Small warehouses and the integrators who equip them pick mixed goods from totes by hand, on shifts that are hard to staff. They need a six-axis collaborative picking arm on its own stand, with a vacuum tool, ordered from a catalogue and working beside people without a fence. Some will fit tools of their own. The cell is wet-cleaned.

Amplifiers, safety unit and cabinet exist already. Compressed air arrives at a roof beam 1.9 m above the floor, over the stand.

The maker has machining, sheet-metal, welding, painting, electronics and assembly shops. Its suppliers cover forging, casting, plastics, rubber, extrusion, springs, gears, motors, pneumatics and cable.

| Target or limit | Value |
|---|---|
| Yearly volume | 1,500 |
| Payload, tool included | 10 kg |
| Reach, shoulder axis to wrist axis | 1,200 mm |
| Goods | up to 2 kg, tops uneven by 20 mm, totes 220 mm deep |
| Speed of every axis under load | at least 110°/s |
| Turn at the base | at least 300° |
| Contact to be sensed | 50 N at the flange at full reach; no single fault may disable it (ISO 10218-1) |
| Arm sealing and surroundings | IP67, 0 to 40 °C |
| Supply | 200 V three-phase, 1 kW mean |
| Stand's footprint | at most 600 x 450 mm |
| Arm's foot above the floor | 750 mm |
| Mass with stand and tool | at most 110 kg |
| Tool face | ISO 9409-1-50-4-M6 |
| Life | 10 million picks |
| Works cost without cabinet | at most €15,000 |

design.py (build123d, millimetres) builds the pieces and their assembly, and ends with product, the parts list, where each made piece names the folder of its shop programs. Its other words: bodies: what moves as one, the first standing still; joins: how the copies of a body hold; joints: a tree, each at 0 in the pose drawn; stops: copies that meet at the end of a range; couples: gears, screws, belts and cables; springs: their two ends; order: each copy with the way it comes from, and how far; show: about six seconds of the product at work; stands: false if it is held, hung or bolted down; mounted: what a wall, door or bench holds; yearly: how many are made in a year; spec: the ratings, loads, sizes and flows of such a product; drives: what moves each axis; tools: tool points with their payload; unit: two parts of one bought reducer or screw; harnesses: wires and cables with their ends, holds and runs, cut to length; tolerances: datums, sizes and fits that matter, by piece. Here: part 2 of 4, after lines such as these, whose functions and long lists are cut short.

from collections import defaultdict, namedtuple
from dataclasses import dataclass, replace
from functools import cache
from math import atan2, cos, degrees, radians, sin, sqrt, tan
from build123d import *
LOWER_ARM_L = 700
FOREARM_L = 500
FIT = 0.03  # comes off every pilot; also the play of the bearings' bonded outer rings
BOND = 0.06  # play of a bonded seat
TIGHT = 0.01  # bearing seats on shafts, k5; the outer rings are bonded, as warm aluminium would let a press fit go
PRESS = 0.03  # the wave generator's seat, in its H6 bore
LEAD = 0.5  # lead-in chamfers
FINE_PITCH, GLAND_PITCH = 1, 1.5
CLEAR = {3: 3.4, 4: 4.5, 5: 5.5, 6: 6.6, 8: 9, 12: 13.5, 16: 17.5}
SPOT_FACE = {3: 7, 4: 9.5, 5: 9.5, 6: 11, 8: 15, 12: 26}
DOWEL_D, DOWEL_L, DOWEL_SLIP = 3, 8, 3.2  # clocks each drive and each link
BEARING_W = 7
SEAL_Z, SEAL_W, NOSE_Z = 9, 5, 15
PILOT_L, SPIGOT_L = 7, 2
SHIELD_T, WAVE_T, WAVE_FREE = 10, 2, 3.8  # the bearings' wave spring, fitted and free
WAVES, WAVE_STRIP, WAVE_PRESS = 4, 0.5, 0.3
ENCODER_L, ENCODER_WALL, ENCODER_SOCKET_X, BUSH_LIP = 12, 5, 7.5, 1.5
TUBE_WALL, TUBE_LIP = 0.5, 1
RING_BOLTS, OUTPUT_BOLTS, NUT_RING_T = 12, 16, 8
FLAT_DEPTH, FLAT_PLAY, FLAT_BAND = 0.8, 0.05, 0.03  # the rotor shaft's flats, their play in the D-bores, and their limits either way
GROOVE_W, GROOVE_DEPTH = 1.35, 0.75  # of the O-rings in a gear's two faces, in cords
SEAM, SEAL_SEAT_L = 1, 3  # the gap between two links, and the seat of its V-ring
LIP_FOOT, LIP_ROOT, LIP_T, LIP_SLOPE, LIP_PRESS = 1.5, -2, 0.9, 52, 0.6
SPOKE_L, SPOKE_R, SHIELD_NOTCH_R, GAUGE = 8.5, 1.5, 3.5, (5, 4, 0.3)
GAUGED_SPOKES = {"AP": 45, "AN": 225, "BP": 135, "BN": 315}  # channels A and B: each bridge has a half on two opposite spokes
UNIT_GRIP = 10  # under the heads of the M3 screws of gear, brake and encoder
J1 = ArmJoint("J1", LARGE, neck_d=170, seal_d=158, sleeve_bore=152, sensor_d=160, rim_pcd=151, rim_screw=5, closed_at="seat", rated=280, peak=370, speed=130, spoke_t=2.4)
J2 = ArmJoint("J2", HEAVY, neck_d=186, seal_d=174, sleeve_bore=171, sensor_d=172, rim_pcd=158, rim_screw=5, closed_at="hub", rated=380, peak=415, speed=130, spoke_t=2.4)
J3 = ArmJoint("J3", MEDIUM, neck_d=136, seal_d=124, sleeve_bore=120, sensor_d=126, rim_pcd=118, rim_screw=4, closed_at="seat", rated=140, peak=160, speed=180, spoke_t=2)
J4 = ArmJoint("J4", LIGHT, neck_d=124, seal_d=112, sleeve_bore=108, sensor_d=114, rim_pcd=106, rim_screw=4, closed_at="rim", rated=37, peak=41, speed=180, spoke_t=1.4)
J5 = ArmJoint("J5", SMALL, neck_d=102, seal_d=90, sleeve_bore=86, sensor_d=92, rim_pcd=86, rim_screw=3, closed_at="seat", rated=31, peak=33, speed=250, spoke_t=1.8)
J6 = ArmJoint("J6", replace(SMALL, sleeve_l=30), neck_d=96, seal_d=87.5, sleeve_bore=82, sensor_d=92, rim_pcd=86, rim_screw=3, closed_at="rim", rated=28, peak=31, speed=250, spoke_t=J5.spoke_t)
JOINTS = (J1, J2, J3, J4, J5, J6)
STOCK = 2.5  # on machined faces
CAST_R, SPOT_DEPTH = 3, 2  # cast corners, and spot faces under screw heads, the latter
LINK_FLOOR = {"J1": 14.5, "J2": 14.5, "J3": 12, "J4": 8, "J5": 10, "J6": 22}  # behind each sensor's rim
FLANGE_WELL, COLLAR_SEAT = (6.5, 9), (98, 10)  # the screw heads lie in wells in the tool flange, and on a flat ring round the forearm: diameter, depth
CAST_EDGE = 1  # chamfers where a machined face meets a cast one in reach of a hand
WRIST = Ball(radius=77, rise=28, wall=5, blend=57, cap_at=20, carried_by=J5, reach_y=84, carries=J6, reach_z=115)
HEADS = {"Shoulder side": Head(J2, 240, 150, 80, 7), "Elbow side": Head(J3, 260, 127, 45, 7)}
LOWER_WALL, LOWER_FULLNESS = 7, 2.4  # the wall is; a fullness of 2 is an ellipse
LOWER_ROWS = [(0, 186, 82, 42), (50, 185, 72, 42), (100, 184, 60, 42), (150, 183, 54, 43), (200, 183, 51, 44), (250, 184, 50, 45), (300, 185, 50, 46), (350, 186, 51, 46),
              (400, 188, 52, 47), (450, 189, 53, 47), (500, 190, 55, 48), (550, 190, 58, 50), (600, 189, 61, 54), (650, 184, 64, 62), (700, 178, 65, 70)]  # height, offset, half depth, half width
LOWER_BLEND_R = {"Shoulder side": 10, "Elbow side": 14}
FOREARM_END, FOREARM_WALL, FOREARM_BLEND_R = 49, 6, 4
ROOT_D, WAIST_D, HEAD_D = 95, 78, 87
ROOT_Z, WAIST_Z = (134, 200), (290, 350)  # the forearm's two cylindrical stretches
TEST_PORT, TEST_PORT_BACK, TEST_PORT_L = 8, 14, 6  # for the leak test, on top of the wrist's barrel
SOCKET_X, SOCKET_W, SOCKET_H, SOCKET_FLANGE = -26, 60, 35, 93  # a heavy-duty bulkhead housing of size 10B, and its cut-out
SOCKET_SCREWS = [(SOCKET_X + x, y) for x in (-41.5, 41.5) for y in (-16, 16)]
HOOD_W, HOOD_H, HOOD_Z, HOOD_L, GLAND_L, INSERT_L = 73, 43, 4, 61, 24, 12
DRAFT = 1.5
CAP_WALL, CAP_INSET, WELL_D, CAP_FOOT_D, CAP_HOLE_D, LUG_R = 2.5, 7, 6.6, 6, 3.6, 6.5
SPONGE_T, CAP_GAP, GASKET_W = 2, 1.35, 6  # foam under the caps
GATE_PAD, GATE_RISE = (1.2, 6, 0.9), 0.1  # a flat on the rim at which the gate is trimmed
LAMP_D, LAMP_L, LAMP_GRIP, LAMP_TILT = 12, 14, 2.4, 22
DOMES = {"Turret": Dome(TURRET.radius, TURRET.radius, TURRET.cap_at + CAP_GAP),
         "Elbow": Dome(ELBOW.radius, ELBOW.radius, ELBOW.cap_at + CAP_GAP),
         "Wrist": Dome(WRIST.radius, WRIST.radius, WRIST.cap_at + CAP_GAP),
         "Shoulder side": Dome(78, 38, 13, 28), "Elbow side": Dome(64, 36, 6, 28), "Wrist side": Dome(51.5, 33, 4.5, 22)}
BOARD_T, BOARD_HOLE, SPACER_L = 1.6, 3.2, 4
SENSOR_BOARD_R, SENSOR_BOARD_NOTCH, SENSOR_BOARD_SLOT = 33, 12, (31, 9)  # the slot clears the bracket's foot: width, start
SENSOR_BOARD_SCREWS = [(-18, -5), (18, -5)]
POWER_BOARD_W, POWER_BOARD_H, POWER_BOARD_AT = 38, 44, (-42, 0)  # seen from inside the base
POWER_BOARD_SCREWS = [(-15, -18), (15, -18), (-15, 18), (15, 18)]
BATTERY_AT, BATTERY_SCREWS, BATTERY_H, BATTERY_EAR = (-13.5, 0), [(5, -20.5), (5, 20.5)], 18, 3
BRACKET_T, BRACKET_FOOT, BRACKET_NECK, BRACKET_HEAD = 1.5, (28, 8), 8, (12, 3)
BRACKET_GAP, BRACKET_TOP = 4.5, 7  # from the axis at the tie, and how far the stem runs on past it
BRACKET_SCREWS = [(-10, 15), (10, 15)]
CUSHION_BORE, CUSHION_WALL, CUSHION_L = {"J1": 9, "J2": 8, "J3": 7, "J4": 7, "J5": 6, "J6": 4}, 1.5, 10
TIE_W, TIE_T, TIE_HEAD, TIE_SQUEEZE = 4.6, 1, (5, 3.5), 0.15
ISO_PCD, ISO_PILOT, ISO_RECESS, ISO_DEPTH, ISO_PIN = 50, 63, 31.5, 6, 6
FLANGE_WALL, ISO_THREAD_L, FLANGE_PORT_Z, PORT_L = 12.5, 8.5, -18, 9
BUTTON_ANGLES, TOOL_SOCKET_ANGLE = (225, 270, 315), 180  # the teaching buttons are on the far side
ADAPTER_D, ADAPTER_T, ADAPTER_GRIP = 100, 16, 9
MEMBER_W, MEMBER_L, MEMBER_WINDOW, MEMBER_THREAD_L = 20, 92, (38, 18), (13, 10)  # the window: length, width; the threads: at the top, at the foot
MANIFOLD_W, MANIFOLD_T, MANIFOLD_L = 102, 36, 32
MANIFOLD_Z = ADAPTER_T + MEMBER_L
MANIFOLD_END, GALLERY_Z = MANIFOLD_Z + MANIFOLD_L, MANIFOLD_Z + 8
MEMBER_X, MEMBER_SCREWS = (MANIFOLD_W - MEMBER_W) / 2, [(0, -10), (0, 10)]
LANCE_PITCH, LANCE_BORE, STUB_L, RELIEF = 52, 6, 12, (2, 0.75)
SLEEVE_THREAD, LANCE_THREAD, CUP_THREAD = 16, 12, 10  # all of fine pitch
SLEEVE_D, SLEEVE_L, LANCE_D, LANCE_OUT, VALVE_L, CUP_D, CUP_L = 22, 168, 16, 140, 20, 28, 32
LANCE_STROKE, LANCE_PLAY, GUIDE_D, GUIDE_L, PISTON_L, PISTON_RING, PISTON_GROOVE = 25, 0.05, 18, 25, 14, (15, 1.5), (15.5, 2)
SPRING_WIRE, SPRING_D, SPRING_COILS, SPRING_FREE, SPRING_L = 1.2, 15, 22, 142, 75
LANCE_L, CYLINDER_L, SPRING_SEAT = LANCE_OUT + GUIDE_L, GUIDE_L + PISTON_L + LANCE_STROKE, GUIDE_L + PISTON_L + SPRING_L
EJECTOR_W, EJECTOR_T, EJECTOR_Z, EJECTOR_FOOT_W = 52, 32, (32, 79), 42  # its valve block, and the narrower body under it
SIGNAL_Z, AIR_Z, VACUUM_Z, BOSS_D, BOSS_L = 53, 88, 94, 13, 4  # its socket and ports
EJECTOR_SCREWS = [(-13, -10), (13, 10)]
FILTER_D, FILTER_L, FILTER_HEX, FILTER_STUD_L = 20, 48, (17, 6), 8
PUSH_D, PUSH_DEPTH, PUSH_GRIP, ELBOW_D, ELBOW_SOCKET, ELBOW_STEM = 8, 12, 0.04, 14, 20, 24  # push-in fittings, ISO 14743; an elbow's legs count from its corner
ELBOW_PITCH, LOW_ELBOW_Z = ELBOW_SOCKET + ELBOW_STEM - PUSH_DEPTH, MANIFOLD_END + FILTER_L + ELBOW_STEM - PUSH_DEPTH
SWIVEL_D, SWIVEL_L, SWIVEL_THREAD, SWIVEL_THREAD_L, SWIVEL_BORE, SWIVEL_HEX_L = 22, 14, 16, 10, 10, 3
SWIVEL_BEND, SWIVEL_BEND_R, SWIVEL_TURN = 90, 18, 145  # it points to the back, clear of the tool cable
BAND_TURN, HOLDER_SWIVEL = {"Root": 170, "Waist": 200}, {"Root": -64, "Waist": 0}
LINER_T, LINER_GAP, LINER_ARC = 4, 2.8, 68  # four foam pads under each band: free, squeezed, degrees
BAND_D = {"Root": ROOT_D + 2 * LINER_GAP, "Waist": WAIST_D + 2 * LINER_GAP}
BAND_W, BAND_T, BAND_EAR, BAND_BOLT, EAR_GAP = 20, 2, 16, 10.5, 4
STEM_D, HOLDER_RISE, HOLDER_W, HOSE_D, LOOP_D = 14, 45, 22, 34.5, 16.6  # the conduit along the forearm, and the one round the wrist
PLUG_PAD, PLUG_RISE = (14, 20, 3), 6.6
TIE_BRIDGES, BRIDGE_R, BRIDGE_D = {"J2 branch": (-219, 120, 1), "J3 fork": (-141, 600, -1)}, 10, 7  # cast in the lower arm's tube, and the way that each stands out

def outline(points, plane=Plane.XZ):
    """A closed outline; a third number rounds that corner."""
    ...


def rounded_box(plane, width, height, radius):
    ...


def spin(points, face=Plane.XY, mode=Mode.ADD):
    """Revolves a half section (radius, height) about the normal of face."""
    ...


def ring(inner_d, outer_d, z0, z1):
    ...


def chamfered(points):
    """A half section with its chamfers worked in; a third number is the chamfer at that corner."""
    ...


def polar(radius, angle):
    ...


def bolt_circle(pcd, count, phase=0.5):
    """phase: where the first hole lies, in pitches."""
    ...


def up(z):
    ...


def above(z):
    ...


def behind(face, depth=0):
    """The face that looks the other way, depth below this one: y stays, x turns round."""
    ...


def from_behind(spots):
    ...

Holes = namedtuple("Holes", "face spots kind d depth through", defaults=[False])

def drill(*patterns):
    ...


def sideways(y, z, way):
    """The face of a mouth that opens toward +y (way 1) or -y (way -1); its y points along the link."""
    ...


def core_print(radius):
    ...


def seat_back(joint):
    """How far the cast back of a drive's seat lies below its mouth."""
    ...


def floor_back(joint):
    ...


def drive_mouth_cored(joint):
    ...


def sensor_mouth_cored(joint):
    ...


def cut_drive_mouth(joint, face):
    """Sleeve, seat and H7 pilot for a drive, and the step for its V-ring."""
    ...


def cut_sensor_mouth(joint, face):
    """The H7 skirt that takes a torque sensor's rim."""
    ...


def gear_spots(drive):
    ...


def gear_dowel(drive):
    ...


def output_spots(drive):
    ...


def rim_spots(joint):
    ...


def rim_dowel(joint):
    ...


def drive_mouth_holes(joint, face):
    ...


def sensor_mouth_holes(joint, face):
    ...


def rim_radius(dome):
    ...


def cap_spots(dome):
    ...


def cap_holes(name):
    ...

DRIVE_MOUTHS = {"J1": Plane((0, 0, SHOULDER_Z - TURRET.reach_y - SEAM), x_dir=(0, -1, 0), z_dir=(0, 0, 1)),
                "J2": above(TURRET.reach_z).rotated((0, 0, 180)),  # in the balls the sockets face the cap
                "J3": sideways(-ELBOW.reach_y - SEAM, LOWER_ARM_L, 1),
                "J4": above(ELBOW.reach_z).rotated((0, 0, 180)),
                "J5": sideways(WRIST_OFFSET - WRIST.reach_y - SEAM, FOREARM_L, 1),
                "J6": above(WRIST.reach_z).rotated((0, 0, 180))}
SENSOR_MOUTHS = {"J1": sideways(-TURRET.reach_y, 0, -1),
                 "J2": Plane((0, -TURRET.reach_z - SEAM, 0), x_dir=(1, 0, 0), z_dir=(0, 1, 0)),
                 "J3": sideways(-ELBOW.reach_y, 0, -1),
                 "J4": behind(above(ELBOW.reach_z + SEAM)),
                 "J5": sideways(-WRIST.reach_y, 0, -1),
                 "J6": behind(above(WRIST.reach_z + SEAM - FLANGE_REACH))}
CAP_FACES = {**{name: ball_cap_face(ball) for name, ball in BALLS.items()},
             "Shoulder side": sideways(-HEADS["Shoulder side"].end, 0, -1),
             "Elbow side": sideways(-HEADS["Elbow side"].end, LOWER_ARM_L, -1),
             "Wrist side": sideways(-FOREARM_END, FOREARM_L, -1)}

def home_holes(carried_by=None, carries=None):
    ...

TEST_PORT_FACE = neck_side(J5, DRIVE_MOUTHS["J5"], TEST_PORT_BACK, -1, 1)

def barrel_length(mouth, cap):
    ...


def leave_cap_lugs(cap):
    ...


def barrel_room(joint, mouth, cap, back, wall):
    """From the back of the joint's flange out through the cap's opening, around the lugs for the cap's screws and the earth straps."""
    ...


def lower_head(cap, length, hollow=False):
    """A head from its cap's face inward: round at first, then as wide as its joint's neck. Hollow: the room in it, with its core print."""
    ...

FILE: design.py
def lower_tube(wall):
    """Waisted, and flaring into both heads."""
    sections, rays = [], [polar(1, angle) for angle in range(90, 450, 15)]
    rim = [Vector(x, y) / (abs(x) ** LOWER_FULLNESS + abs(y) ** LOWER_FULLNESS) ** (1 / LOWER_FULLNESS) for x, y in rays]
    for z, offset, depth, width in LOWER_ROWS:
        with BuildSketch(Plane((0, -offset, z)), mode=Mode.PRIVATE) as section:
            with BuildLine():
                Spline([((depth - wall) * p.X, (width - wall) * p.Y) for p in rim], periodic=True)
            make_face()
        sections.append(section.sketch)
    loft(sections)


LOWER_MOUTHS = {"Shoulder side": (SENSOR_MOUTHS["J2"], floor_back(J2)), "Elbow side": (DRIVE_MOUTHS["J3"], seat_back(J3))}  # and the back of each one's flange


@cache
def lower_arm_skin():
    with BuildPart() as skin:
        for cap, (mouth, _) in LOWER_MOUTHS.items():
            lower_head(cap, barrel_length(mouth, cap))
        lower_tube(0)
        for cap, radius in LOWER_BLEND_R.items():
            fillet([e for e in skin.edges().filter_by(GeomType.BSPLINE) if (e.bounding_box().center() - CAP_FACES[cap].origin).length < LOWER_ARM_L / 4], radius)
    return skin.part


@cache
def lower_arm_room():
    with BuildPart() as room:
        lower_tube(LOWER_WALL)
        for cap, (mouth, back) in LOWER_MOUTHS.items():
            flange_r, behind_flange = HEADS[cap].joint.neck_d / 2, -back - CAST_R - 1
            spin([(0, behind_flange), (flange_r, behind_flange, CAST_R), (flange_r, 0), (0, 0)], mouth, Mode.SUBTRACT)
            lower_head(cap, barrel_length(mouth, cap) - back, hollow=True)
            leave_cap_lugs(cap)
        spin(sensor_mouth_cored(J2), SENSOR_MOUTHS["J2"])
        spin(drive_mouth_cored(J3), DRIVE_MOUTHS["J3"])
        with Locations(*[(0, y, z) for y, z, _ in TIE_BRIDGES.values()]):
            Torus(BRIDGE_R, BRIDGE_D / 2, rotation=(0, 90, 90), mode=Mode.SUBTRACT)
    return room.part


def lower_arm_holes():
    return [*sensor_mouth_holes(J2, SENSOR_MOUTHS["J2"]), *drive_mouth_holes(J3, DRIVE_MOUTHS["J3"]), *cap_holes("Shoulder side"), *cap_holes("Elbow side")]


def make_lower_arm():
    with BuildPart() as arm:
        add(lower_arm_skin())
        add(lower_arm_room(), mode=Mode.SUBTRACT)
        cut_sensor_mouth(J2, SENSOR_MOUTHS["J2"])
        cut_drive_mouth(J3, DRIVE_MOUTHS["J3"])
        drill(*lower_arm_holes(), *home_holes(J2, J3))
    return arm.part


def forearm_tube(wall):
    root, waist, head = (d / 2 - wall for d in (ROOT_D, WAIST_D, HEAD_D))
    return [(root, ROOT_Z[1], 300), (waist, WAIST_Z[0], 300), (waist, WAIST_Z[1], 500), (head, FOREARM_L), (0, FOREARM_L)]


@cache
def forearm_skin():
    start, collar = SENSOR_MOUTHS["J4"].origin.Z, J4.neck_d / 2
    with BuildPart() as skin:
        spin([(0, start), (collar, start), (collar, ROOT_Z[0] - 2, 3), (ROOT_D / 2, ROOT_Z[0], 6), *forearm_tube(0)])
        spin(ring(0, J5.neck_d, -barrel_length(DRIVE_MOUTHS["J5"], "Wrist side"), 0), DRIVE_MOUTHS["J5"])
        fillet(skin.edges().filter_by(GeomType.BSPLINE), FOREARM_BLEND_R)
    return skin.part


@cache
def forearm_room():
    mouth = SENSOR_MOUTHS["J4"]
    bore, floor = J4.sensor_d / 2 - STOCK, STOCK - J4.drive.skirt_l
    with BuildPart() as room:
        spin([(0, mouth.origin.Z), (ROOT_D / 2 - FOREARM_WALL, mouth.origin.Z), *forearm_tube(FOREARM_WALL)])
        spin([(0, floor), (bore, floor, 3), *core_print(bore)], mouth)
        barrel_room(J5, DRIVE_MOUTHS["J5"], "Wrist side", seat_back(J5), FOREARM_WALL)
        spin(drive_mouth_cored(J5), DRIVE_MOUTHS["J5"])
    return room.part


def forearm_holes():
    return [*sensor_mouth_holes(J4, SENSOR_MOUTHS["J4"]), *drive_mouth_holes(J5, DRIVE_MOUTHS["J5"]), *cap_holes("Wrist side"),
            Holes(TEST_PORT_FACE.offset(2), [(0, 0)], "spot", TEST_PORT + 5, 2), Holes(TEST_PORT_FACE, [(0, 0)], "fine", TEST_PORT, (J5.neck_d - J5.sleeve_bore) / 2 - 0.5, True)]


COLLAR_FACE = behind(SENSOR_MOUTHS["J4"], J4.drive.skirt_l + LINK_FLOOR["J4"])


def make_forearm():
    seat, collar, depth = COLLAR_SEAT[0] / 2, J4.neck_d / 2, COLLAR_SEAT[1]
    with BuildPart() as arm:
        add(forearm_skin())
        add(forearm_room(), mode=Mode.SUBTRACT)
        cut_sensor_mouth(J4, SENSOR_MOUTHS["J4"])
        cut_drive_mouth(J5, DRIVE_MOUTHS["J5"])
        spin([(seat, 0), (collar - CAST_EDGE, 0), (collar + CAST_EDGE, -2 * CAST_EDGE), (collar + CAST_EDGE, depth), (seat, depth)], COLLAR_FACE, Mode.SUBTRACT)
        drill(*forearm_holes(), *home_holes(J4, J5))
    return arm.part


def make_test_plug():
    with BuildPart() as plug:
        spin(chamfered([(0, -TEST_PORT_L), (TEST_PORT / 2, -TEST_PORT_L, LEAD), (TEST_PORT / 2, 0), (6, 0), (6, 3, LEAD), (0, 3)]))
        key_socket(3, 4, 3.5)
    return plug.part


# ================================================================ caps and their gaskets
LAMP_FACE = Plane(Pos(0, 0, -DOMES["Wrist"].cut) * Rot(LAMP_TILT, 0, 0) * Pos(0, 0, WRIST.radius - 0.6))


def dome_solid(dome, wall=0):
    edge = dome.knuckle or dome.across
    shift, rise = dome.across - edge, dome.along - edge
    rim, crown = (shift + sqrt((edge - wall) ** 2 - dome.cut ** 2), 0), (0, dome.along - dome.cut - wall)
    with BuildPart(mode=Mode.PRIVATE) as solid:
        with BuildSketch(Plane.XZ.rotated((0, 0, 45))):
            with BuildLine():
                Polyline(crown, (0, 0), rim)
                if dome.knuckle:
                    sunk = (shift ** 2 - rise ** 2) / (2 * rise)  # the middle of the crown's arc
                    turn = Vector(shift, -dome.cut) + Vector(shift, sunk).normalized() * (edge - wall)
                    RadiusArc(rim, turn, wall - edge)
                    RadiusArc(turn, crown, wall - dome.along - sunk)
                else:
                    RadiusArc(rim, crown, wall - edge)
            make_face()
        revolve(axis=Axis.Z)
    return solid.part


def screw_wells(dome, wall):
    """The four drafted wells in which the screws sit, or with a wall the bosses round them."""
    r, floor = WELL_D / 2 + wall, -1 if wall else CAP_WALL
    for spot in cap_spots(dome):
        spin([(0, floor), (r, floor), (r + dome.along * tan(radians(DRAFT)), dome.along), (0, dome.along)], Plane((*spot, 0)), Mode.SUBTRACT)


def drafted(d, wide_end, narrow_end):
    return [(0, wide_end), (d / 2, wide_end), (d / 2 - abs(narrow_end - wide_end) * tan(radians(DRAFT)), narrow_end), (0, narrow_end)]


@cache
def cap_room(name):
    with BuildPart() as room:
        add(dome_solid(DOMES[name], CAP_WALL))
        screw_wells(DOMES[name], 0.8 * CAP_WALL)
    return room.part


@cache
def moulded_cap(name):
    dome = DOMES[name]
    with BuildPart() as cap:
        add(dome_solid(dome))
        screw_wells(dome, 0)
        add(cap_room(name), mode=Mode.SUBTRACT)
        with Locations((rim_radius(dome) + GATE_RISE, 0, 0)):
            Box(*GATE_PAD, align=(Align.MAX, Align.CENTER, Align.MIN))
        for spot in cap_spots(dome):  # feet that limit the gasket's squeeze
            spin(drafted(CAP_FOOT_D, 0, -CAP_GAP), Plane((*spot, 0)))
            spin(drafted(CAP_HOLE_D, -CAP_GAP, CAP_WALL), Plane((*spot, 0)), Mode.SUBTRACT)
    return cap.part


def lamp_holes():
    return [Holes(LAMP_FACE.offset(1), [(0, 0)], "spot", LAMP_D + 5, 1), Holes(LAMP_FACE, [(0, 0)], "drill", LAMP_D + 0.2, CAP_WALL, True)]


def make_cap(name):
    with BuildPart() as cap:
        add(moulded_cap(name))
        if name == "Wrist":
            drill(*lamp_holes())
    return cap.part


def make_cap_gasket(name):
    dome = DOMES[name]
    with BuildPart() as gasket:
        with BuildSketch():
            Circle(rim_radius(dome))
            Circle(rim_radius(dome) - GASKET_W, mode=Mode.SUBTRACT)
            with Locations(*cap_spots(dome)):
                Circle(LUG_R)
                Circle(CAP_FOOT_D / 2 + 0.2, mode=Mode.SUBTRACT)
        extrude(amount=SPONGE_T)
    return gasket.part


# ================================================================ drive cartridges: made pieces
def shield_screws(drive):
    return bolt_circle((drive.can_d + drive.stator_d) / 2, 4)


def holding_screws(drive):
    return bolt_circle(drive.gear_pcd, 2, 0.5)


def brake_screws(drive):
    return bolt_circle(drive.brake_d - 8, 3, 0.75)


def earth_screw(drive):
    """Earths the drive; seen from the rear."""
    return [((drive.can_d + drive.stator_d) / 4, 0)]


def encoder_screws(drive):
    return bolt_circle(drive.encoder_d - 7, 2, 0)


def motor_housing_section(drive):
    can, pilot, flange, spigot = drive.can_d / 2 - 0.3, (drive.can_d - FIT) / 2, drive.gear_d / 2, (drive.spigot_d - FIT) / 2
    stator, bearing, seal, nose = drive.stator_d / 2, (drive.bearing_d + FIT) / 2, drive.bearing_d / 2, drive.bearing_d / 2 + 3
    return chamfered([(stator, -drive.can_l, LEAD), (can, -drive.can_l, LEAD), (can, -PILOT_L - 1), (pilot, -PILOT_L), (pilot, 0), (flange, 0), (flange, drive.flange_t),
                      (spigot, drive.flange_t), (spigot, drive.flange_t + SPIGOT_L, LEAD), (nose, drive.flange_t + SPIGOT_L), (nose, NOSE_Z, LEAD), (seal, NOSE_Z, LEAD),
                      (seal, SEAL_Z), (seal - 2, SEAL_Z), (seal - 2, BEARING_W), (bearing, BEARING_W), (bearing, 0, LEAD),
                      (stator - 1, 0), (stator - 1, drive.stack_z), (stator, drive.stack_z)])


def motor_housing_holes(drive):
    front = above(drive.flange_t)
    return [Holes(front, gear_spots(drive), "drill", CLEAR[drive.screw], drive.flange_t, True),
            Holes(front, holding_screws(drive), "tap", 3, drive.flange_t, True),
            Holes(front, gear_dowel(drive), "ream", DOWEL_D, drive.flange_t, True),
            Holes(behind(above(-drive.can_l)), shield_screws(drive), "tap", 3, 8)]


def make_motor_housing(drive):
    with BuildPart() as housing:
        spin(motor_housing_section(drive))
        drill(*motor_housing_holes(drive))
    return housing.part


def end_shield_section(drive):
    outer, spigot, bearing, front = drive.can_d / 2 - 0.3, (drive.stator_d - FIT) / 2, (drive.bearing_d + FIT) / 2, SPIGOT_L - drive.can_l
    floor, pilot = drive.rear_bearing_z - WAVE_T, (drive.brake_pilot + FIT) / 2
    return chamfered([(pilot, drive.shield_z), (outer, drive.shield_z, LEAD), (outer, -drive.can_l), (spigot, -drive.can_l), (spigot, front, LEAD),
                      (bearing, front, LEAD), (bearing, floor), (pilot, floor)])


def end_shield_holes(drive):
    rear = behind(above(drive.shield_z))
    return [Holes(rear, shield_screws(drive), "drill", CLEAR[3], SHIELD_T, True), Holes(rear, brake_screws(drive), "tap", 3, SHIELD_T + SPIGOT_L, True),
            Holes(rear, earth_screw(drive), "tap", 3, SHIELD_T, True)]


def make_end_shield(drive):
    with BuildPart() as shield:
        spin(end_shield_section(drive))
        notch = Plane((0, -drive.notch_r - drive.can_d / 2, drive.shield_z))
        extrude(rounded_box(notch, drive.socket[0] + 2 * SHIELD_NOTCH_R, drive.can_d, SHIELD_NOTCH_R), SHIELD_T + SPIGOT_L, mode=Mode.SUBTRACT)
        drill(*end_shield_holes(drive))
    return shield.part


def shaft_flats(drive):
    """From shoulder to end: one flat backs up the wave generator's press fit, the other drives the brake and the encoder."""
    return [(drive.cam_z, drive.clip_z + drive.clip[0] + 2), (drive.rear_bearing_z - LEAD, drive.rear_z + ENCODER_WALL + 1)]


def rotor_shaft_section(drive):
    (cam_z, step), (brake_z, rear) = shaft_flats(drive)
    end, seat, rotor, bore = (drive.end_d - FIT) / 2, (drive.shaft_d + TIGHT) / 2, (drive.rotor_bore - BOND) / 2, drive.shaft_bore / 2
    shoulder, collar = drive.rear_bearing_z + BEARING_W, drive.rotor_bore / 2 + 1
    cam, track, front = (drive.end_d + PRESS) / 2, drive.output_seal[0] / 2, drive.output_seal_z - 0.8
    return chamfered([(bore, rear), (end, rear, LEAD), (end, brake_z), (seat, brake_z, 0.3), (seat, shoulder), (rotor, shoulder, 0.3), (rotor, drive.stack_z), (collar, drive.stack_z),
                      (collar, -2), (rotor, -2), (rotor, 0), (seat, 0), (seat, cam_z, 0.3), (cam, cam_z), (cam, step, 0.3), (track, step), (track, front, 0.3), (bore, front)])


def make_rotor_shaft(drive):
    with BuildPart() as shaft:
        spin(rotor_shaft_section(drive))
        spin(ring(drive.end_d - 2 * drive.clip[1], drive.shaft_d, drive.clip_z, drive.clip_z + drive.clip[0] + 0.1), mode=Mode.SUBTRACT)  # groove for a DIN 471 circlip
        for shoulder, end in shaft_flats(drive):
            with Locations((0, drive.end_d / 2 - FLAT_DEPTH, (shoulder + end) / 2)):
                Box(drive.end_d, 2, abs(end - shoulder), align=(Align.CENTER, Align.MIN, Align.CENTER), mode=Mode.SUBTRACT)
    return shaft.part


def torque_sensor_section(joint):
    """The hub holds the seal that shuts the gear's grease off from the shaft's bore, and the cable tube."""
    drive = joint.drive
    spigot, rim, rear, recess = (drive.hub_pilot - FIT) / 2, (joint.sensor_d - FIT) / 2, drive.output_z - SPIGOT_L, joint.rim_r + LEAD
    seal, tube, lip, tube_end = drive.output_seal[1] / 2, drive.tube_d / 2 + 0.05, drive.tube_bore / 2, drive.hub_z - TUBE_LIP
    relief = [(joint.hub_r - LEAD, z) for z in (drive.output_z, joint.spoke_z) if joint.spoke_z > drive.output_z]
    return chamfered([(seal, rear, LEAD), (spigot, rear, LEAD), (spigot, drive.output_z), *relief, (rim, joint.spoke_z), (rim, drive.link_z, LEAD), (recess, drive.link_z),
                      (recess, drive.hub_z), (lip, drive.hub_z, LEAD), (lip, tube_end), (tube, tube_end), (tube, drive.output_seal_z), (seal, drive.output_seal_z)])


def torque_sensor_holes(joint):
    drive = joint.drive
    hub, rim = above(drive.hub_z), above(drive.link_z)
    holes = [Holes(hub, output_spots(drive), "drill", CLEAR[drive.screw], drive.hub_t, True),
             Holes(hub, BRACKET_SCREWS + SENSOR_BOARD_SCREWS, "tap", 3, 5.5), Holes(rim, rim_dowel(joint), "ream", DOWEL_D, drive.rim_t, True)]
    for user in (j for j in JOINTS if j.sensor_d == joint.sensor_d):  # J5 and J6 share one sensor
        kind, d = ("drill", CLEAR[user.rim_screw]) if user.tapped_link else ("tap", user.rim_screw)
        holes.append(Holes(rim, rim_spots(user), kind, d, drive.rim_t, True))
    if joint in (J1, J2):  # threads to jack the heavy sensors off their spigots, between the screws and outside the O-ring
        holes.append(Holes(hub, bolt_circle(drive.spline_pcd - 2, 4, 0), "tap", 5, drive.hub_t, True))
    return holes


def make_torque_sensor(joint):
    """Its spokes are thin and tall: they yield to torque, and are stiff against the link's tilting moment."""
    with BuildPart() as sensor:
        spin(torque_sensor_section(joint))
        with BuildSketch(above(joint.drive.output_z)) as windows:
            Circle(joint.rim_r)
            Circle(joint.hub_r, mode=Mode.SUBTRACT)
            with PolarLocations(joint.rim_r, joint.drive.count, GAUGED_SPOKES["AP"]):
                Rectangle(3 * SPOKE_L, joint.spoke_t, mode=Mode.SUBTRACT)
            fillet(windows.edges().filter_by(GeomType.LINE).vertices(), SPOKE_R)
        extrude(amount=joint.drive.hub_t, mode=Mode.SUBTRACT)
        drill(*torque_sensor_holes(joint))
    return sensor.part


def nut_ring_holes(drive):
    top = above(NUT_RING_T)
    return [Holes(top, gear_spots(drive), "tap", drive.screw, NUT_RING_T, True), Holes(top, holding_screws(drive), "drill", CLEAR[3], NUT_RING_T, True)]


def nut_ring_blank(drive):
    with BuildSketch() as blank:
        Circle(drive.gear_d / 2)
        Circle(drive.gear_pcd / 2 - drive.screw - 2, mode=Mode.SUBTRACT)
    return blank.sketch


def make_nut_ring(drive):
    """Takes the screws of a gear that is bolted from the motor's side."""
    with BuildPart() as nuts:
        extrude(nut_ring_blank(drive), NUT_RING_T)
        drill(*nut_ring_holes(drive))
    return nuts.part


def cable_tube_span(drive):
    return drive.rear_z + BUSH_LIP + LEAD, drive.hub_z - TUBE_LIP


def make_cable_tube(drive):
    return make_ring(drive.tube_bore, drive.tube_d, *cable_tube_span(drive))


def tube_bush_section(drive):
    outer, bore, lip = drive.tube_d / 2 + 2.05, drive.tube_d / 2 + 0.1, drive.tube_bore / 2 - 0.25
    return chamfered([(lip, 0, 1), (outer, 0), (outer, ENCODER_WALL, 0.3), (bore, ENCODER_WALL, 0.3), (bore, BUSH_LIP), (lip, BUSH_LIP)])


def make_tube_bush(drive):
    """Carries the cable tube's free end clear of the rotor; its flared lip keeps the wires off the tube's edge."""
    with BuildPart() as bush:
        spin(tube_bush_section(drive))
    return bush.part


def bracket_stem(bracket):
    """The heel of the stem on the side toward the axis, and the stem's length."""
    return BRACKET_GAP + bracket.tie_z * tan(radians(bracket.lean)), bracket.tie_z + BRACKET_TOP


def cushion_rise(bore):
    return bore / 2 + CUSHION_WALL - TIE_SQUEEZE


def cushion_place(bracket, bore):
    """The middle of the sleeve, which lies along the stem."""
    return Pos(0, BRACKET_GAP, bracket.tie_z) * Rot(bracket.lean, 0, 0) * Pos(0, -cushion_rise(bore), 0)


def make_cushion(bore):
    return make_ring(bore, bore + 2 * CUSHION_WALL, -CUSHION_L / 2, CUSHION_L / 2)


def make_cable_tie(bore):
    """As drawn tight round the sleeve and the bracket's stem, and trimmed."""
    r, half = cushion_rise(bore), BRACKET_NECK / 2
    with BuildPart() as band:
        with BuildSketch():
            with Locations((0, r + BRACKET_T)):
                Rectangle(*TIE_HEAD, align=(Align.CENTER, Align.MIN))
            for t, mode in ((TIE_T, Mode.ADD), (0, Mode.SUBTRACT)):
                with BuildLine():
                    side = [(r + t, 0), (half + t, r), (half + t, r + BRACKET_T + t)]
                    Polyline(*side, *from_behind(side)[::-1])
                    ThreePointArc((-r - t, 0), (0, -r - t), (r + t, 0))
                make_face(mode=mode)
        extrude(amount=TIE_W / 2, both=True)
    return band.part


def make_harness_bracket(bracket):
    """Its stem leans in, so that only the wires' sleeve touches it."""
    t, foot_y, (heel, length) = BRACKET_T, BRACKET_SCREWS[0][1], bracket_stem(bracket)
    top = Pos(0, heel, 0) * Rot(bracket.lean, 0, 0) * up(length)
    with BuildPart() as sheet:
        side = [(foot_y, 0), (foot_y, t), (heel + t * tan(radians(45 - bracket.lean / 2)), t, t), *(tuple((top * Pos(0, y, 0)).position)[1:] for y in (t, 0)), (heel, 0, 2 * t)]
        extrude(outline(side, Plane.YZ), BRACKET_NECK / 2, both=True)
        with Locations(top):  # the head keeps the cable tie on
            Box(BRACKET_HEAD[0], t, BRACKET_HEAD[1], align=(Align.CENTER, Align.MIN, Align.MAX))
        extrude(rounded_box(Plane((0, foot_y, 0)), *BRACKET_FOOT, 2), t)
        drill(Holes(above(t), BRACKET_SCREWS, "drill", CLEAR[3], t, True))
    return sheet.part


def make_sensor_board():
    with BuildPart() as board:
        with BuildSketch():
            Circle(SENSOR_BOARD_R)
            Circle(SENSOR_BOARD_NOTCH, mode=Mode.SUBTRACT)
            Rectangle(2 * SENSOR_BOARD_NOTCH, SENSOR_BOARD_R, align=(Align.CENTER, Align.MIN), mode=Mode.SUBTRACT)
            with Locations((0, SENSOR_BOARD_SLOT[1])):
                Rectangle(SENSOR_BOARD_SLOT[0], SENSOR_BOARD_R, align=(Align.CENTER, Align.MIN), mode=Mode.SUBTRACT)
            with Locations(*SENSOR_BOARD_SCREWS):
                Circle(BOARD_HOLE / 2, mode=Mode.SUBTRACT)
        extrude(amount=BOARD_T)
    return board.part


def make_power_board():
    with BuildPart() as board:
        with BuildSketch():
            Rectangle(POWER_BOARD_W, POWER_BOARD_H)
            with Locations(*POWER_BOARD_SCREWS):
                Circle(BOARD_HOLE / 2, mode=Mode.SUBTRACT)
        extrude(amount=BOARD_T)
    return board.part


# ================================================================ drive cartridges: bought units
def cross_rollers(drive, radius):
    """The V-shaped raceway of the gear's own bearing."""
    z = drive.flange_t + 2 + drive.ring_l / 2
    return [(radius, z - 3), (radius + 3, z), (radius, z + 3)]


def keyed_disc(drive, outer_d, z0, z1):
    with BuildSketch(above(z0), mode=Mode.PRIVATE) as bore:
        Circle(drive.end_d / 2)
        with Locations((0, drive.end_d / 2 - FLAT_DEPTH + FLAT_PLAY)):
            Rectangle(drive.end_d, 2, align=(Align.CENTER, Align.MIN), mode=Mode.SUBTRACT)
    spin(ring(0, outer_d, z0, z1))
    extrude(bore.sketch, z1 - z0, mode=Mode.SUBTRACT)


def socket_shell(mouth, width, height, length):
    extrude(rounded_box(mouth, width, height, 0.3), -length)
    extrude(rounded_box(mouth, width - 1, height - 1, 0.2), -3, mode=Mode.SUBTRACT)


def motor_socket(drive):
    return behind(Plane((0, -drive.socket_r, drive.shield_z - 4)))


def brake_socket(drive):
    """A brake's and an encoder's z start at their rear faces."""
    return behind(Plane(Rot(0, 0, 50) * Pos(0, -drive.brake_d / 2 - 2, 0)))


def encoder_sockets(drive):
    """In and out, JST PH with six pins, joined pin to pin."""
    return [behind(Plane((x, -drive.tube_d / 2 - 9, -1))) for x in (ENCODER_SOCKET_X, -ENCODER_SOCKET_X)]


def o_ring_z(drive, side):
    half = GROOVE_DEPTH * drive.cord / 2
    return {"Housing": drive.flange_t + half, "Hub": drive.output_z - half}[side]


def o_ring_groove(drive, side):
    """The ring lies against its outer wall."""
    outer, z, half = drive.o_rings[side] + 2 * drive.cord, o_ring_z(drive, side), GROOVE_DEPTH * drive.cord / 2
    spin(ring(outer - 2 * GROOVE_W * drive.cord, outer, z - half, z + half), mode=Mode.SUBTRACT)


def make_gear_o_ring(drive, side):
    return make_o_ring(drive.o_rings[side], drive.cord)

def make_gear_ring(drive):
    """The bearing's outer ring with the hat-shaped flexspline."""
    z, cup, race = drive.flange_t, drive.cup_d / 2, drive.spline_d / 2 + 0.05
    front = above(z + drive.ring_l)
    with BuildPart() as gear:
        spin(chamfered([(drive.spigot_d / 2, z, LEAD), (drive.gear_d / 2, z), (drive.gear_d / 2, z + drive.ring_l), (race, z + drive.ring_l), *cross_rollers(drive, race)[::-1], (race, z + 3.5),
                        (cup, z + 3.5), (cup, drive.clip_z + 1), (cup - 0.8, drive.clip_z + 1), (cup - 0.8, z + 2.5), (drive.spigot_d / 2, z + 2.5)]))
        o_ring_groove(drive, "Housing")
        drill(Holes(front, gear_spots(drive), "drill", CLEAR[drive.screw], drive.ring_l, True),
              Holes(front, holding_screws(drive), "drill", CLEAR[3], drive.ring_l, True), Holes(front, holding_screws(drive), "spot", 5.8, drive.ring_l - UNIT_GRIP))
    return gear.part


def gear_output_threads(drive):
    return Holes(above(drive.output_z), output_spots(drive), "tap", drive.screw, 2.5 * drive.screw)


def make_gear_output(drive):
    """The circular spline with the bearing's inner ring."""
    z, teeth, outer = drive.flange_t + 4.5, drive.cup_d / 2 + 0.1, drive.spline_d / 2
    with BuildPart() as gear:
        spin(chamfered([(teeth + 1.5, z), (outer, z), *cross_rollers(drive, outer), (outer, drive.output_z), (drive.hub_pilot / 2, drive.output_z, LEAD), (drive.hub_pilot / 2, drive.output_z - 2.5),
                        (teeth, drive.output_z - 2.5), (teeth, drive.clip_z - drive.cam_l), (teeth + 1.5, drive.clip_z - drive.cam_l)]))
        o_ring_groove(drive, "Hub")
        drill(gear_output_threads(drive))
    return gear.part


def make_wave_generator(drive):
    z = drive.cam_z
    with BuildPart() as cam:
        keyed_disc(drive, drive.cup_d - 1.8, z, z + drive.cam_l)
        spin([(0, z), (drive.end_d / 2 + 0.3, z), (0, z + drive.end_d / 2 + 0.3)], mode=Mode.SUBTRACT)
    return cam.part


def make_motor_stator(drive):
    outer, inner, front, rear = (drive.stator_d - BOND) / 2, drive.rotor_d / 2 + 0.5, drive.stack_z, drive.stack_z - drive.stack_l
    with BuildPart() as stator:
        spin(chamfered([(inner, rear), (outer, rear), (outer, front, 0.4), (inner, front)]))
        spin([(r, z, 1.5) for r, z in ring(2 * inner + 2, 2 * outer - 3, rear - drive.coil_l, front + drive.coil_l)])  # potted end turns
        (width, height), inside, elbow = drive.socket, drive.notch_r + 0.5, -drive.can_l - 1
        outside = drive.socket_r + height / 2 - 0.5
        lead_out = [(-inside, rear), (3 - outer, rear), (3 - outer, elbow), (-outside, elbow), (-outside, elbow - 5), (-inside, elbow - 5)]
        extrude(outline(lead_out, Plane.YZ), width / 2 - 0.5, both=True)  # the sleeved leads, out through the end shield's notch
        socket_shell(motor_socket(drive), width, height, elbow - motor_socket(drive).origin.Z)
    return stator.part


def make_motor_rotor(drive):
    with BuildPart() as rotor:
        spin(chamfered([(r, z, 0.4) for r, z in ring(drive.rotor_bore, drive.rotor_d, drive.stack_z - drive.stack_l, drive.stack_z)]))
    return rotor.part


REAR_FACE = behind(Plane.XY)
ENCODER_THREADS = Holes(REAR_FACE, BRACKET_SCREWS, "tap", 3, ENCODER_WALL + 0.5, True)


def brake_threads(drive):
    return Holes(REAR_FACE, encoder_screws(drive), "tap", 3, 7)


def make_brake(drive):
    """Its spigot centres it in the end shield, and its recess centres the encoder."""
    front = drive.brake_l
    with BuildPart() as brake:
        spin(ring(drive.end_d + 2, drive.brake_d, 0, front))
        spin(ring(drive.end_d + 2, drive.brake_pilot, front, front + SPIGOT_L))
        spin(ring(0, drive.brake_d - 16, front - 4.7, front - 1.3), mode=Mode.SUBTRACT)
        spin(ring(0, drive.encoder_pilot + FIT, 0, SPIGOT_L + LEAD), mode=Mode.SUBTRACT)
        socket_shell(brake_socket(drive), 6, 4.6, 6)
        drill(Holes(REAR_FACE, brake_screws(drive), "drill", CLEAR[3], front, True), Holes(REAR_FACE, brake_screws(drive), "spot", 6.2, front - UNIT_GRIP), brake_threads(drive))
    return brake.part


def make_brake_disc(drive):
    with BuildPart() as disc:
        keyed_disc(drive, drive.brake_d - 18, drive.brake_l - 4.5, drive.brake_l - 1.5)
    return disc.part


def make_encoder(drive):
    with BuildPart() as encoder:
        spin(ring(drive.tube_d + 4, drive.encoder_d, 0, ENCODER_L))
        spin(ring(0, drive.encoder_pilot, ENCODER_L, ENCODER_L + SPIGOT_L))
        spin(ring(0, drive.end_d + 12, ENCODER_WALL, ENCODER_L + SPIGOT_L), mode=Mode.SUBTRACT)
        for mouth in encoder_sockets(drive):
            socket_shell(mouth, 14, 4.6, 4)
        drill(Holes(REAR_FACE, encoder_screws(drive), "drill", CLEAR[3], ENCODER_L, True), Holes(REAR_FACE, encoder_screws(drive), "spot", 6.2, ENCODER_L - UNIT_GRIP), ENCODER_THREADS)
    return encoder.part


def make_encoder_disc(drive):
    with BuildPart() as disc:
        keyed_disc(drive, drive.end_d + 10, ENCODER_WALL + 1, ENCODER_L - 1)
    return disc.part


def make_lip_seal(shaft_d, bore, width):
    """Its open side, toward the grease, is at the top."""
    outer, lip = bore / 2 + 0.1, shaft_d / 2 - 0.3
    with BuildPart() as seal:
        spin(chamfered([(lip + 1, 0), (outer, 0, LEAD), (outer, width), (outer - 1.2, width), (outer - 1.2, 1.5), (lip + 2.3, 1.5), (lip + 1.8, width - 0.5), (lip, width - 0.5), (lip, width - 1.5)]))
    return seal.part


def v_ring_section(joint):
    """From the lip's lower edge over the sealing edge to its root, and round the foot."""
    inner, slope = joint.seal_d / 2 + BOND, radians(LIP_SLOPE)
    edge, (out, down) = inner + (SEAM + LIP_PRESS - LIP_ROOT) / tan(slope), polar(LIP_T, LIP_SLOPE - 90)
    hinge_z = LIP_ROOT + (LIP_FOOT - LIP_T / sin(slope)) * tan(slope)
    return [(edge + out, SEAM + LIP_PRESS + down), (edge, SEAM + LIP_PRESS), (inner, LIP_ROOT), (inner, -SEAL_SEAT_L), (inner + LIP_FOOT, -SEAL_SEAT_L), (inner + LIP_FOOT, hinge_z)]


def make_v_ring(joint):
    """Bonded to the step of a link's mouth; its long, greased lip hinges at the foot and presses lightly on the face of the next link."""
    with BuildPart() as seal:
        spin(v_ring_section(joint))
    return seal.part


def make_wave_washer(drive):
    """As fitted, its crests pressing on the bearing's outer ring."""
    swing, angles = (WAVE_T + WAVE_PRESS - WAVE_STRIP) / 2, range(0, 360, 15)
    with BuildPart() as washer:
        with BuildLine(mode=Mode.PRIVATE) as rims:
            for d in (drive.bearing_d - 5.5, drive.bearing_d - 1):
                Spline([(*polar(d / 2, angle), swing * (1 - cos(radians(WAVES * angle)))) for angle in angles], periodic=True)
        add(Solid.extrude(Face.make_surface_from_curves(*rims.edges()), (0, 0, WAVE_STRIP)))
    return washer.part


def make_circlip(drive):
    with BuildPart() as clip:
        with BuildSketch():
            Circle(drive.end_d / 2 + 1.8)
            Circle(drive.end_d / 2 - drive.clip[1], mode=Mode.SUBTRACT)
            Rectangle(3, drive.end_d, align=(Align.CENTER, Align.MIN), mode=Mode.SUBTRACT)
        extrude(amount=drive.clip[0])
    return clip.part


def make_plug_pad():
    with BuildPart() as pad:
        extrude(rounded_box(Plane.XY, *PLUG_PAD[:2], 2), PLUG_PAD[2])  # its strap closes round the plug pair
    return pad.part


def make_strain_gauge():
    with BuildPart() as gauge:
        Box(*GAUGE, align=(Align.CENTER, Align.CENTER, Align.MIN))
    return gauge.part


# ================================================================ tool flange and the arm's fittings
def tool_flange_section():
    mouth, outer, bore, pilot = SENSOR_MOUTHS["J6"].origin.Z, J6.neck_d / 2, J6.sensor_d / 2, (ISO_PILOT - FIT) / 2
    floor = mouth + J6.drive.skirt_l
    return chamfered([(0, -FLANGE_WALL), (J6.opening_r, -FLANGE_WALL), (J6.opening_r, floor), (bore, floor), (bore, mouth, 0.3), (outer, mouth), (outer, -ISO_DEPTH, 1),
                      (pilot, -ISO_DEPTH), (pilot, 0, LEAD), (ISO_RECESS / 2, 0, LEAD), (ISO_RECESS / 2, -ISO_DEPTH), (0, -ISO_DEPTH)])


def flange_port(angle):
    """A spot face on the flange's side, for a button or the tool socket."""
    return Plane((*polar(J6.neck_d / 2 - 1, angle), FLANGE_PORT_Z), x_dir=(*polar(1, angle + 90), 0), z_dir=(*polar(1, angle), 0))


def tool_flange_holes():
    return [*sensor_mouth_holes(J6, SENSOR_MOUTHS["J6"]), Holes(Plane.XY, bolt_circle(ISO_PCD, 4), "tap", 6, ISO_THREAD_L),
            Holes(Plane.XY, [(ISO_PCD / 2, 0)], "ream", ISO_PIN, ISO_DEPTH + 0.5)]


def flange_port_holes():
    ports = [flange_port(angle) for angle in (*BUTTON_ANGLES, TOOL_SOCKET_ANGLE)]
    return [h for port in ports for h in (Holes(port.offset(1), [(0, 0)], "spot", 13, 1), Holes(port, [(0, 0)], "fine", 8, PORT_L + 0.5, True))]


def make_tool_flange():
    with BuildPart() as flange:
        spin(tool_flange_section())
        drill(*tool_flange_holes(), *flange_port_holes(), *home_holes(J6))
    return flange.part


def make_teach_button():
    with BuildPart() as button:
        spin([(0, -PORT_L), (4, -PORT_L), (4, 0), (6, 0), (6, 2, 0.5), (4, 2), (4, 3.5, 1), (0, 3.5)])
    return button.part


def make_tool_socket():
    """M8 socket, IEC 61076-2-104."""
    with BuildPart() as socket:
        spin([(0, -PORT_L), (4, -PORT_L), (4, 0), (6, 0), (6, 3), (3, 3), (3, -4), (0, -4)])
    return socket.part


def make_lamp():
    with BuildPart() as lamp:
        spin([(0, -LAMP_L), (LAMP_D / 2, -LAMP_L), (LAMP_D / 2, 0), (7, 0), (7, 1.5), (4, 4, 3), (0, 4)])
    return lamp.part


def make_base_socket():
    with BuildPart() as socket:
        extrude(rounded_box(Plane.XY, SOCKET_FLANGE, HOOD_H, 3), HOOD_Z)
        extrude(rounded_box(above(-INSERT_L), SOCKET_W - 1, SOCKET_H - 1, 2.5), INSERT_L + 20)
        drill(Holes(Plane((-SOCKET_X, 0, HOOD_Z)), SOCKET_SCREWS, "drill", CLEAR[4], HOOD_Z, True))
    return socket.part


def make_cable_hood():
    top = HOOD_Z + HOOD_L
    with BuildPart() as hood:
        extrude(rounded_box(above(HOOD_Z), HOOD_W, HOOD_H, 5), 24)
        loft([rounded_box(above(HOOD_Z + 24), HOOD_W - 2, HOOD_H - 2, 5), rounded_box(above(top), HOOD_W - 28, HOOD_H - 7, 8)])
        with BuildSketch(above(top)):
            RegularPolygon(15, 6, major_radius=False)
        extrude(amount=6)
        spin([(0, top), (14, top), (14, top + GLAND_L, 5), (0, top + GLAND_L)])
        with Locations((0, 0, HOOD_Z + 12)):  # its two locking buttons
            Box(26, HOOD_H + 5, 12)
        extrude(rounded_box(above(HOOD_Z), SOCKET_W - 0.9, SOCKET_H - 0.9, 2), 18, mode=Mode.SUBTRACT)
    return hood.part


def make_battery():
    with BuildPart() as battery:
        extrude(rounded_box(Plane.XY, 18, 48, 3), BATTERY_EAR)
        extrude(rounded_box(Plane.XY, 18, 33, 3), BATTERY_H)
        drill(Holes(above(BATTERY_EAR), BATTERY_SCREWS, "drill", CLEAR[3], BATTERY_EAR, True))
    return battery.part


# ================================================================ vacuum tool
LANCES = [(-LANCE_PITCH / 2, 0), (LANCE_PITCH / 2, 0)]
FRAME_SCREWS = [(side * MEMBER_X, y) for side in (-1, 1) for _, y in MEMBER_SCREWS]


def rightward(x, z, way):
    return Plane((x, 0, z), x_dir=(0, 1, 0), z_dir=(way, 0, 0))


GALLERY_FACE = rightward(MANIFOLD_W / 2, GALLERY_Z, 1)
EJECTOR_PORTS = {"signal": rightward(-EJECTOR_W / 2 - BOSS_L, SIGNAL_Z, -1), "air": rightward(-EJECTOR_FOOT_W / 2 - BOSS_L, AIR_Z, -1),
                 "vacuum": sideways(ELBOW_PITCH - ELBOW_STEM + PUSH_DEPTH, VACUUM_Z, 1)}
EJECTOR_THREADS = Holes(above(MANIFOLD_Z), EJECTOR_SCREWS, "tap", 4, 10)
SWIVEL_SOCKET = Pos(SWIVEL_BEND_R, 0, SWIVEL_HEX_L) * Rot(0, SWIVEL_BEND, 0) * Pos(-SWIVEL_BEND_R, 0, 0)


def tool_adapter_section():
    spigot = (ISO_RECESS - FIT) / 2
    return chamfered([(0, 1 - ISO_DEPTH), (spigot, 1 - ISO_DEPTH, LEAD), (spigot, 0), (ADAPTER_D / 2, 0, 1), (ADAPTER_D / 2, ADAPTER_T, 1), (0, ADAPTER_T)])


def tool_adapter_holes():
    top, bottom = behind(Plane.XY), above(ADAPTER_T)
    holes = [Holes(top, [(-ISO_PCD / 2, 0)], "ream", ISO_PIN, ISO_DEPTH + 0.5)]
    for face, spots, d in ((top, FRAME_SCREWS, 5), (bottom, bolt_circle(ISO_PCD, 4), 6)):
        holes += [Holes(face, spots, "drill", CLEAR[d], ADAPTER_T, True), Holes(face, spots, "spot", SPOT_FACE[d], ADAPTER_T - ADAPTER_GRIP)]
    return holes


def make_tool_adapter():
    with BuildPart() as adapter:
        spin(tool_adapter_section())
        drill(*tool_adapter_holes())
    return adapter.part


def side_member_holes():
    ends = (behind(above(ADAPTER_T)), above(MANIFOLD_Z))
    return [Holes(rightward(-MEMBER_W / 2, AIR_Z, -1), [(0, 0)], "gland", SWIVEL_THREAD, MEMBER_W, True),
            *(Holes(end, MEMBER_SCREWS, "tap", 5, depth) for end, depth in zip(ends, MEMBER_THREAD_L))]


def make_side_member():
    """The ejector's plug passes through the window, and its air tube through the gland's thread."""
    with BuildPart() as member:
        with Locations((0, 0, ADAPTER_T)):
            Box(MEMBER_W, MANIFOLD_T, MEMBER_L, align=(Align.CENTER, Align.CENTER, Align.MIN))
        with BuildSketch(rightward(0, SIGNAL_Z, 1)):
            SlotOverall(*MEMBER_WINDOW, rotation=90)
        extrude(amount=MEMBER_W, both=True, mode=Mode.SUBTRACT)
        drill(*side_member_holes())
    return member.part


def manifold_holes():
    """The filter draws through the middle port, the cross gallery and a drilling to each lance."""
    bottom = above(MANIFOLD_END)
    return [Holes(GALLERY_FACE, [(0, 0)], "drill", CUP_THREAD - FINE_PITCH, (MANIFOLD_W + LANCE_PITCH) / 2 + 6), Holes(GALLERY_FACE, [(0, 0)], "fine", CUP_THREAD, 10),
            Holes(bottom, [*LANCES, (0, 0)], "drill", LANCE_BORE, MANIFOLD_END - GALLERY_Z), Holes(bottom, LANCES, "fine", SLEEVE_THREAD, STUB_L + 2),
            Holes(bottom, [(0, 0)], "fine", CUP_THREAD, FILTER_STUD_L + 2),
            Holes(bottom, FRAME_SCREWS, "drill", CLEAR[5], MANIFOLD_L, True), Holes(bottom, EJECTOR_SCREWS, "drill", CLEAR[4], MANIFOLD_L, True)]


def make_manifold():
    with BuildPart() as manifold:
        with Locations((0, 0, MANIFOLD_Z)):
            Box(MANIFOLD_W, MANIFOLD_T, MANIFOLD_L, align=(Align.CENTER, Align.CENTER, Align.MIN))
        drill(*manifold_holes())
    return manifold.part


def push_in_socket(mouth):
    """Its collet and seal grip a tube or stem."""
    spin(chamfered([(0, -PUSH_DEPTH), ((PUSH_D - PUSH_GRIP) / 2, -PUSH_DEPTH), ((PUSH_D - PUSH_GRIP) / 2, -LEAD), (PUSH_D / 2 + LEAD, 0), (0, 0)]), mouth, Mode.SUBTRACT)


def make_ejector():
    (top, waist), signal, air, vacuum = EJECTOR_Z, *EJECTOR_PORTS.values()
    with BuildPart() as ejector:
        extrude(rounded_box(above(top), EJECTOR_W, EJECTOR_T, 3), waist - top)
        extrude(rounded_box(above(waist), EJECTOR_FOOT_W, EJECTOR_T - 2, 6), MANIFOLD_Z - waist)
        spin([(0, 0), (10, 0), (10, 20, 3), (0, 20)], sideways(1 - EJECTOR_T / 2, VACUUM_Z, -1))  # silencer
        for port in EJECTOR_PORTS.values():
            spin(ring(0, BOSS_D, -2 * BOSS_L, 0), port)
        push_in_socket(vacuum)
        drill(EJECTOR_THREADS, Holes(signal, [(0, 0)], "spot", 6, BOSS_L), Holes(air, [(0, 0)], "drill", LANCE_BORE, 3 - air.origin.X), Holes(vacuum, [(0, 0)], "drill", LANCE_BORE, vacuum.origin.Y + 3),
              Holes(above(VACUUM_Z), [(0, 0)], "spot", LANCE_BORE, VACUUM_Z - AIR_Z))
    return ejector.part


def make_vacuum_filter():
    (across, hex_l), bore, neck = FILTER_HEX, LANCE_BORE / 2, FILTER_L - PUSH_DEPTH
    with BuildPart() as body:
        spin(chamfered([(bore, -FILTER_STUD_L), (CUP_THREAD / 2, -FILTER_STUD_L, LEAD), (CUP_THREAD / 2, hex_l), (FILTER_D / 2, hex_l, 1), (FILTER_D / 2, neck - 2, 2),
                        (ELBOW_D / 2, neck - 2), (ELBOW_D / 2, FILTER_L, 1), (bore, FILTER_L)]))
        add(make_nut(LANCE_BORE, across, hex_l))
        push_in_socket(above(FILTER_L))
    return body.part


def make_push_in_elbow():
    """Its stem points along z, and its socket along x."""
    r, mouth, shoulder = ELBOW_D / 2 - LEAD, rightward(ELBOW_SOCKET, 0, 1), ELBOW_STEM - PUSH_DEPTH - LEAD
    with BuildPart() as elbow:
        Box(ELBOW_D, ELBOW_D, ELBOW_D)
        fillet(elbow.edges().filter_by(Axis.Y).group_by(Axis.X)[0].sort_by(Axis.Z)[0], r)
        spin(chamfered([(0, 0), (r, 0), (r, shoulder, 1), (PUSH_D / 2, shoulder), (PUSH_D / 2, ELBOW_STEM, 0.4), (0, ELBOW_STEM)]))
        spin([(0, -ELBOW_SOCKET), (r, -ELBOW_SOCKET), (r, -3), (r - 1, -3), (r - 1, -1.5), (r, -1.5), (r, 0), (0, 0)], mouth)  # with its release ring
        push_in_socket(mouth)
        drill(Holes(mouth, [(0, 0)], "drill", LANCE_BORE, ELBOW_SOCKET + 3), Holes(above(ELBOW_STEM), [(0, 0)], "spot", LANCE_BORE - 0.2, ELBOW_STEM))
    return elbow.part


def make_suction_tube():
    return make_ring(LANCE_BORE, PUSH_D, VACUUM_Z + ELBOW_SOCKET - PUSH_DEPTH, LOW_ELBOW_Z - ELBOW_SOCKET + PUSH_DEPTH)


def make_conduit_gland():
    """An elbow; its socket grips the conduit's ribs and lets it turn."""
    thread, body, socket, bore, flats = SWIVEL_THREAD / 2, SWIVEL_D / 2, LOOP_D / 2, SWIVEL_BORE / 2, SWIVEL_HEX_L
    with BuildPart() as gland:
        spin(chamfered([(bore, -SWIVEL_THREAD_L), (thread, -SWIVEL_THREAD_L, LEAD), (thread, 0), (bore, 0)]))
        add(make_nut(SWIVEL_BORE, SWIVEL_D, flats))
        with BuildSketch(above(flats)):
            Circle(thread)
            Circle(bore, mode=Mode.SUBTRACT)
        revolve(axis=Axis((SWIVEL_BEND_R, 0, flats), (0, 1, 0)), revolution_arc=SWIVEL_BEND)
        spin(chamfered([(bore, 0), (body, 0, 2), (body, SWIVEL_L, LEAD), (socket, SWIVEL_L, 1), (socket, 3), (bore, 3)]), Plane(SWIVEL_SOCKET))
    return gland.part


def make_gallery_plug():
    with BuildPart() as plug:
        with BuildSketch():
            RegularPolygon(7, 6, major_radius=False)
        extrude(amount=6)
        spin(ring(0, CUP_THREAD, -8, 0))
    return plug.part


def tube_section(outer_d, length, stub):
    """A thick tube with a threaded stub above its shoulder."""
    return chamfered([(LANCE_BORE / 2, -STUB_L), (stub / 2, -STUB_L, 0.8), (stub / 2, 0), (outer_d / 2, 0), (outer_d / 2, length, LEAD), (LANCE_BORE / 2, length)])


def lance_sleeve_section():
    """Below the air passage come the spring's pocket and the piston's bore, whose step ends the stroke."""
    pocket, bore = (SPRING_D + 1) / 2, GUIDE_D / 2
    inside = [(bore + LEAD, 0), (bore, 3 * LEAD), (bore, CYLINDER_L), (pocket, CYLINDER_L), (pocket, SPRING_SEAT), (LANCE_BORE / 2, SPRING_SEAT)]
    return tube_section(SLEEVE_D, SLEEVE_L, SLEEVE_THREAD)[:-1] + [(r, SLEEVE_L - depth) for r, depth in inside]


def lance_section():
    return tube_section(LANCE_D - LANCE_PLAY, LANCE_L, LANCE_THREAD)


def thread_relief(stub):
    spin(ring(stub - 2 * RELIEF[1], stub + 1, -RELIEF[0], 0), mode=Mode.SUBTRACT)


def make_lance_sleeve():
    with BuildPart() as sleeve:
        spin(lance_sleeve_section())
        thread_relief(SLEEVE_THREAD)
    return sleeve.part


LANCE_END_THREAD = Holes(above(LANCE_L), [(0, 0)], "fine", CUP_THREAD, STUB_L + 2)
PISTON_THREAD = Holes(above(PISTON_L), [(0, 0)], "fine", LANCE_THREAD, PISTON_L, True)
VALVE_THREAD = Holes(above(VALVE_L), [(0, 0)], "fine", CUP_THREAD, 10)


def make_lance():
    with BuildPart() as lance:
        spin(lance_section())
        thread_relief(LANCE_THREAD)
        drill(LANCE_END_THREAD)
    return lance.part


def lance_piston_section():
    bore, outer = LANCE_THREAD / 2, GUIDE_D / 2 - LANCE_PLAY
    return chamfered([(bore, 0), (outer, 0, 0.3), (outer, PISTON_L, 0.3), (bore, PISTON_L)])


def make_lance_piston():
    floor_d, width = PISTON_GROOVE
    with BuildPart() as piston:
        spin(lance_piston_section())
        spin(ring(floor_d, GUIDE_D, (PISTON_L - width) / 2, (PISTON_L + width) / 2), mode=Mode.SUBTRACT)
    return piston.part


def make_flow_valve():
    """Shuts by itself on a cup that lies open, so that the other cup keeps its vacuum."""
    with BuildPart() as valve:
        spin(chamfered([(LANCE_BORE / 2, -8), (CUP_THREAD / 2, -8), (CUP_THREAD / 2, 0), (LANCE_D / 2, 0, LEAD), (LANCE_D / 2, VALVE_L, LEAD), (LANCE_BORE / 2, VALVE_L)]))
        drill(VALVE_THREAD)
    return valve.part


def make_suction_cup():
    r = CUP_D / 2
    folds = [(7, 10), (r - 1, 14), (8, 18), (r - 1, 22), (8, 26), (r, CUP_L)]
    with BuildPart() as cup:
        spin([(3, -8), (CUP_THREAD / 2, -8), (CUP_THREAD / 2, 0), (8, 0), (8, 6), *folds, *[(x - 2, z) for x, z in folds[::-1]], (3, 8)])
    return cup.part


# ================================================================ hose bands
def band_ears(name):
    return [(side * (BAND_D[name] / 2 + BAND_BOLT), 0) for side in (-1, 1)]


def make_hose_band(name):
    """Half of a band, with an ear at each end and a hole for the holder in its crown."""
    r, gap = BAND_D[name] / 2, EAR_GAP / 2
    with BuildPart() as band:
        with BuildSketch() as side:
            Circle(r + BAND_T)
            Rectangle(2 * (r + BAND_EAR), 2 * (gap + BAND_T))
            Circle(r, mode=Mode.SUBTRACT)
            with Locations((0, gap)):
                Rectangle(4 * r, 2 * r, align=(Align.CENTER, Align.MAX), mode=Mode.SUBTRACT)
            for y, radius in ((gap + BAND_T, BAND_T), (gap, 2 * BAND_T)):
                fillet([v for v in side.vertices() if abs(v.Y - y) < 0.01 and abs(v.X) < r + 2.1 * BAND_T], radius)
        extrude(amount=BAND_W / 2, both=True)
        drill(Holes(sideways(r + BAND_T, 0, 1), [(0, 0), *band_ears(name)], "drill", CLEAR[4], r + BAND_T, True))
    return band.part


def make_band_liner(name):
    bore = BAND_D[name] - 2 * LINER_GAP
    with BuildPart() as liner:
        revolve(outline(ring(bore, bore + 2 * LINER_T, -BAND_W / 2, BAND_W / 2), Plane.XZ.rotated((0, 0, (90 - LINER_ARC) / 2))), Axis.Z, LINER_ARC)
    return liner.part


HOLDER_THREAD = Holes(Plane((BAND_T, 0, 0), z_dir=(-1, 0, 0)), [(0, 0)], "tap", 4, 10)


def holder_ring(name):
    return Pos(HOLDER_RISE, 0, 0) * Rot(HOLDER_SWIVEL[name], 0, 0)


def make_hose_holder(name):
    """A ring on a stem with a threaded insert; x runs outward from the band's inside."""
    with BuildPart() as holder:
        spin(ring(0, STEM_D, BAND_T + HOSE_D / 2 + 0.5 - HOLDER_RISE, 0), HOLDER_THREAD.face)
        spin(ring(HOSE_D, HOSE_D + 8, -HOLDER_W / 2, HOLDER_W / 2), Plane(holder_ring(name)))  # it hinges open
        drill(HOLDER_THREAD)
    return holder.part
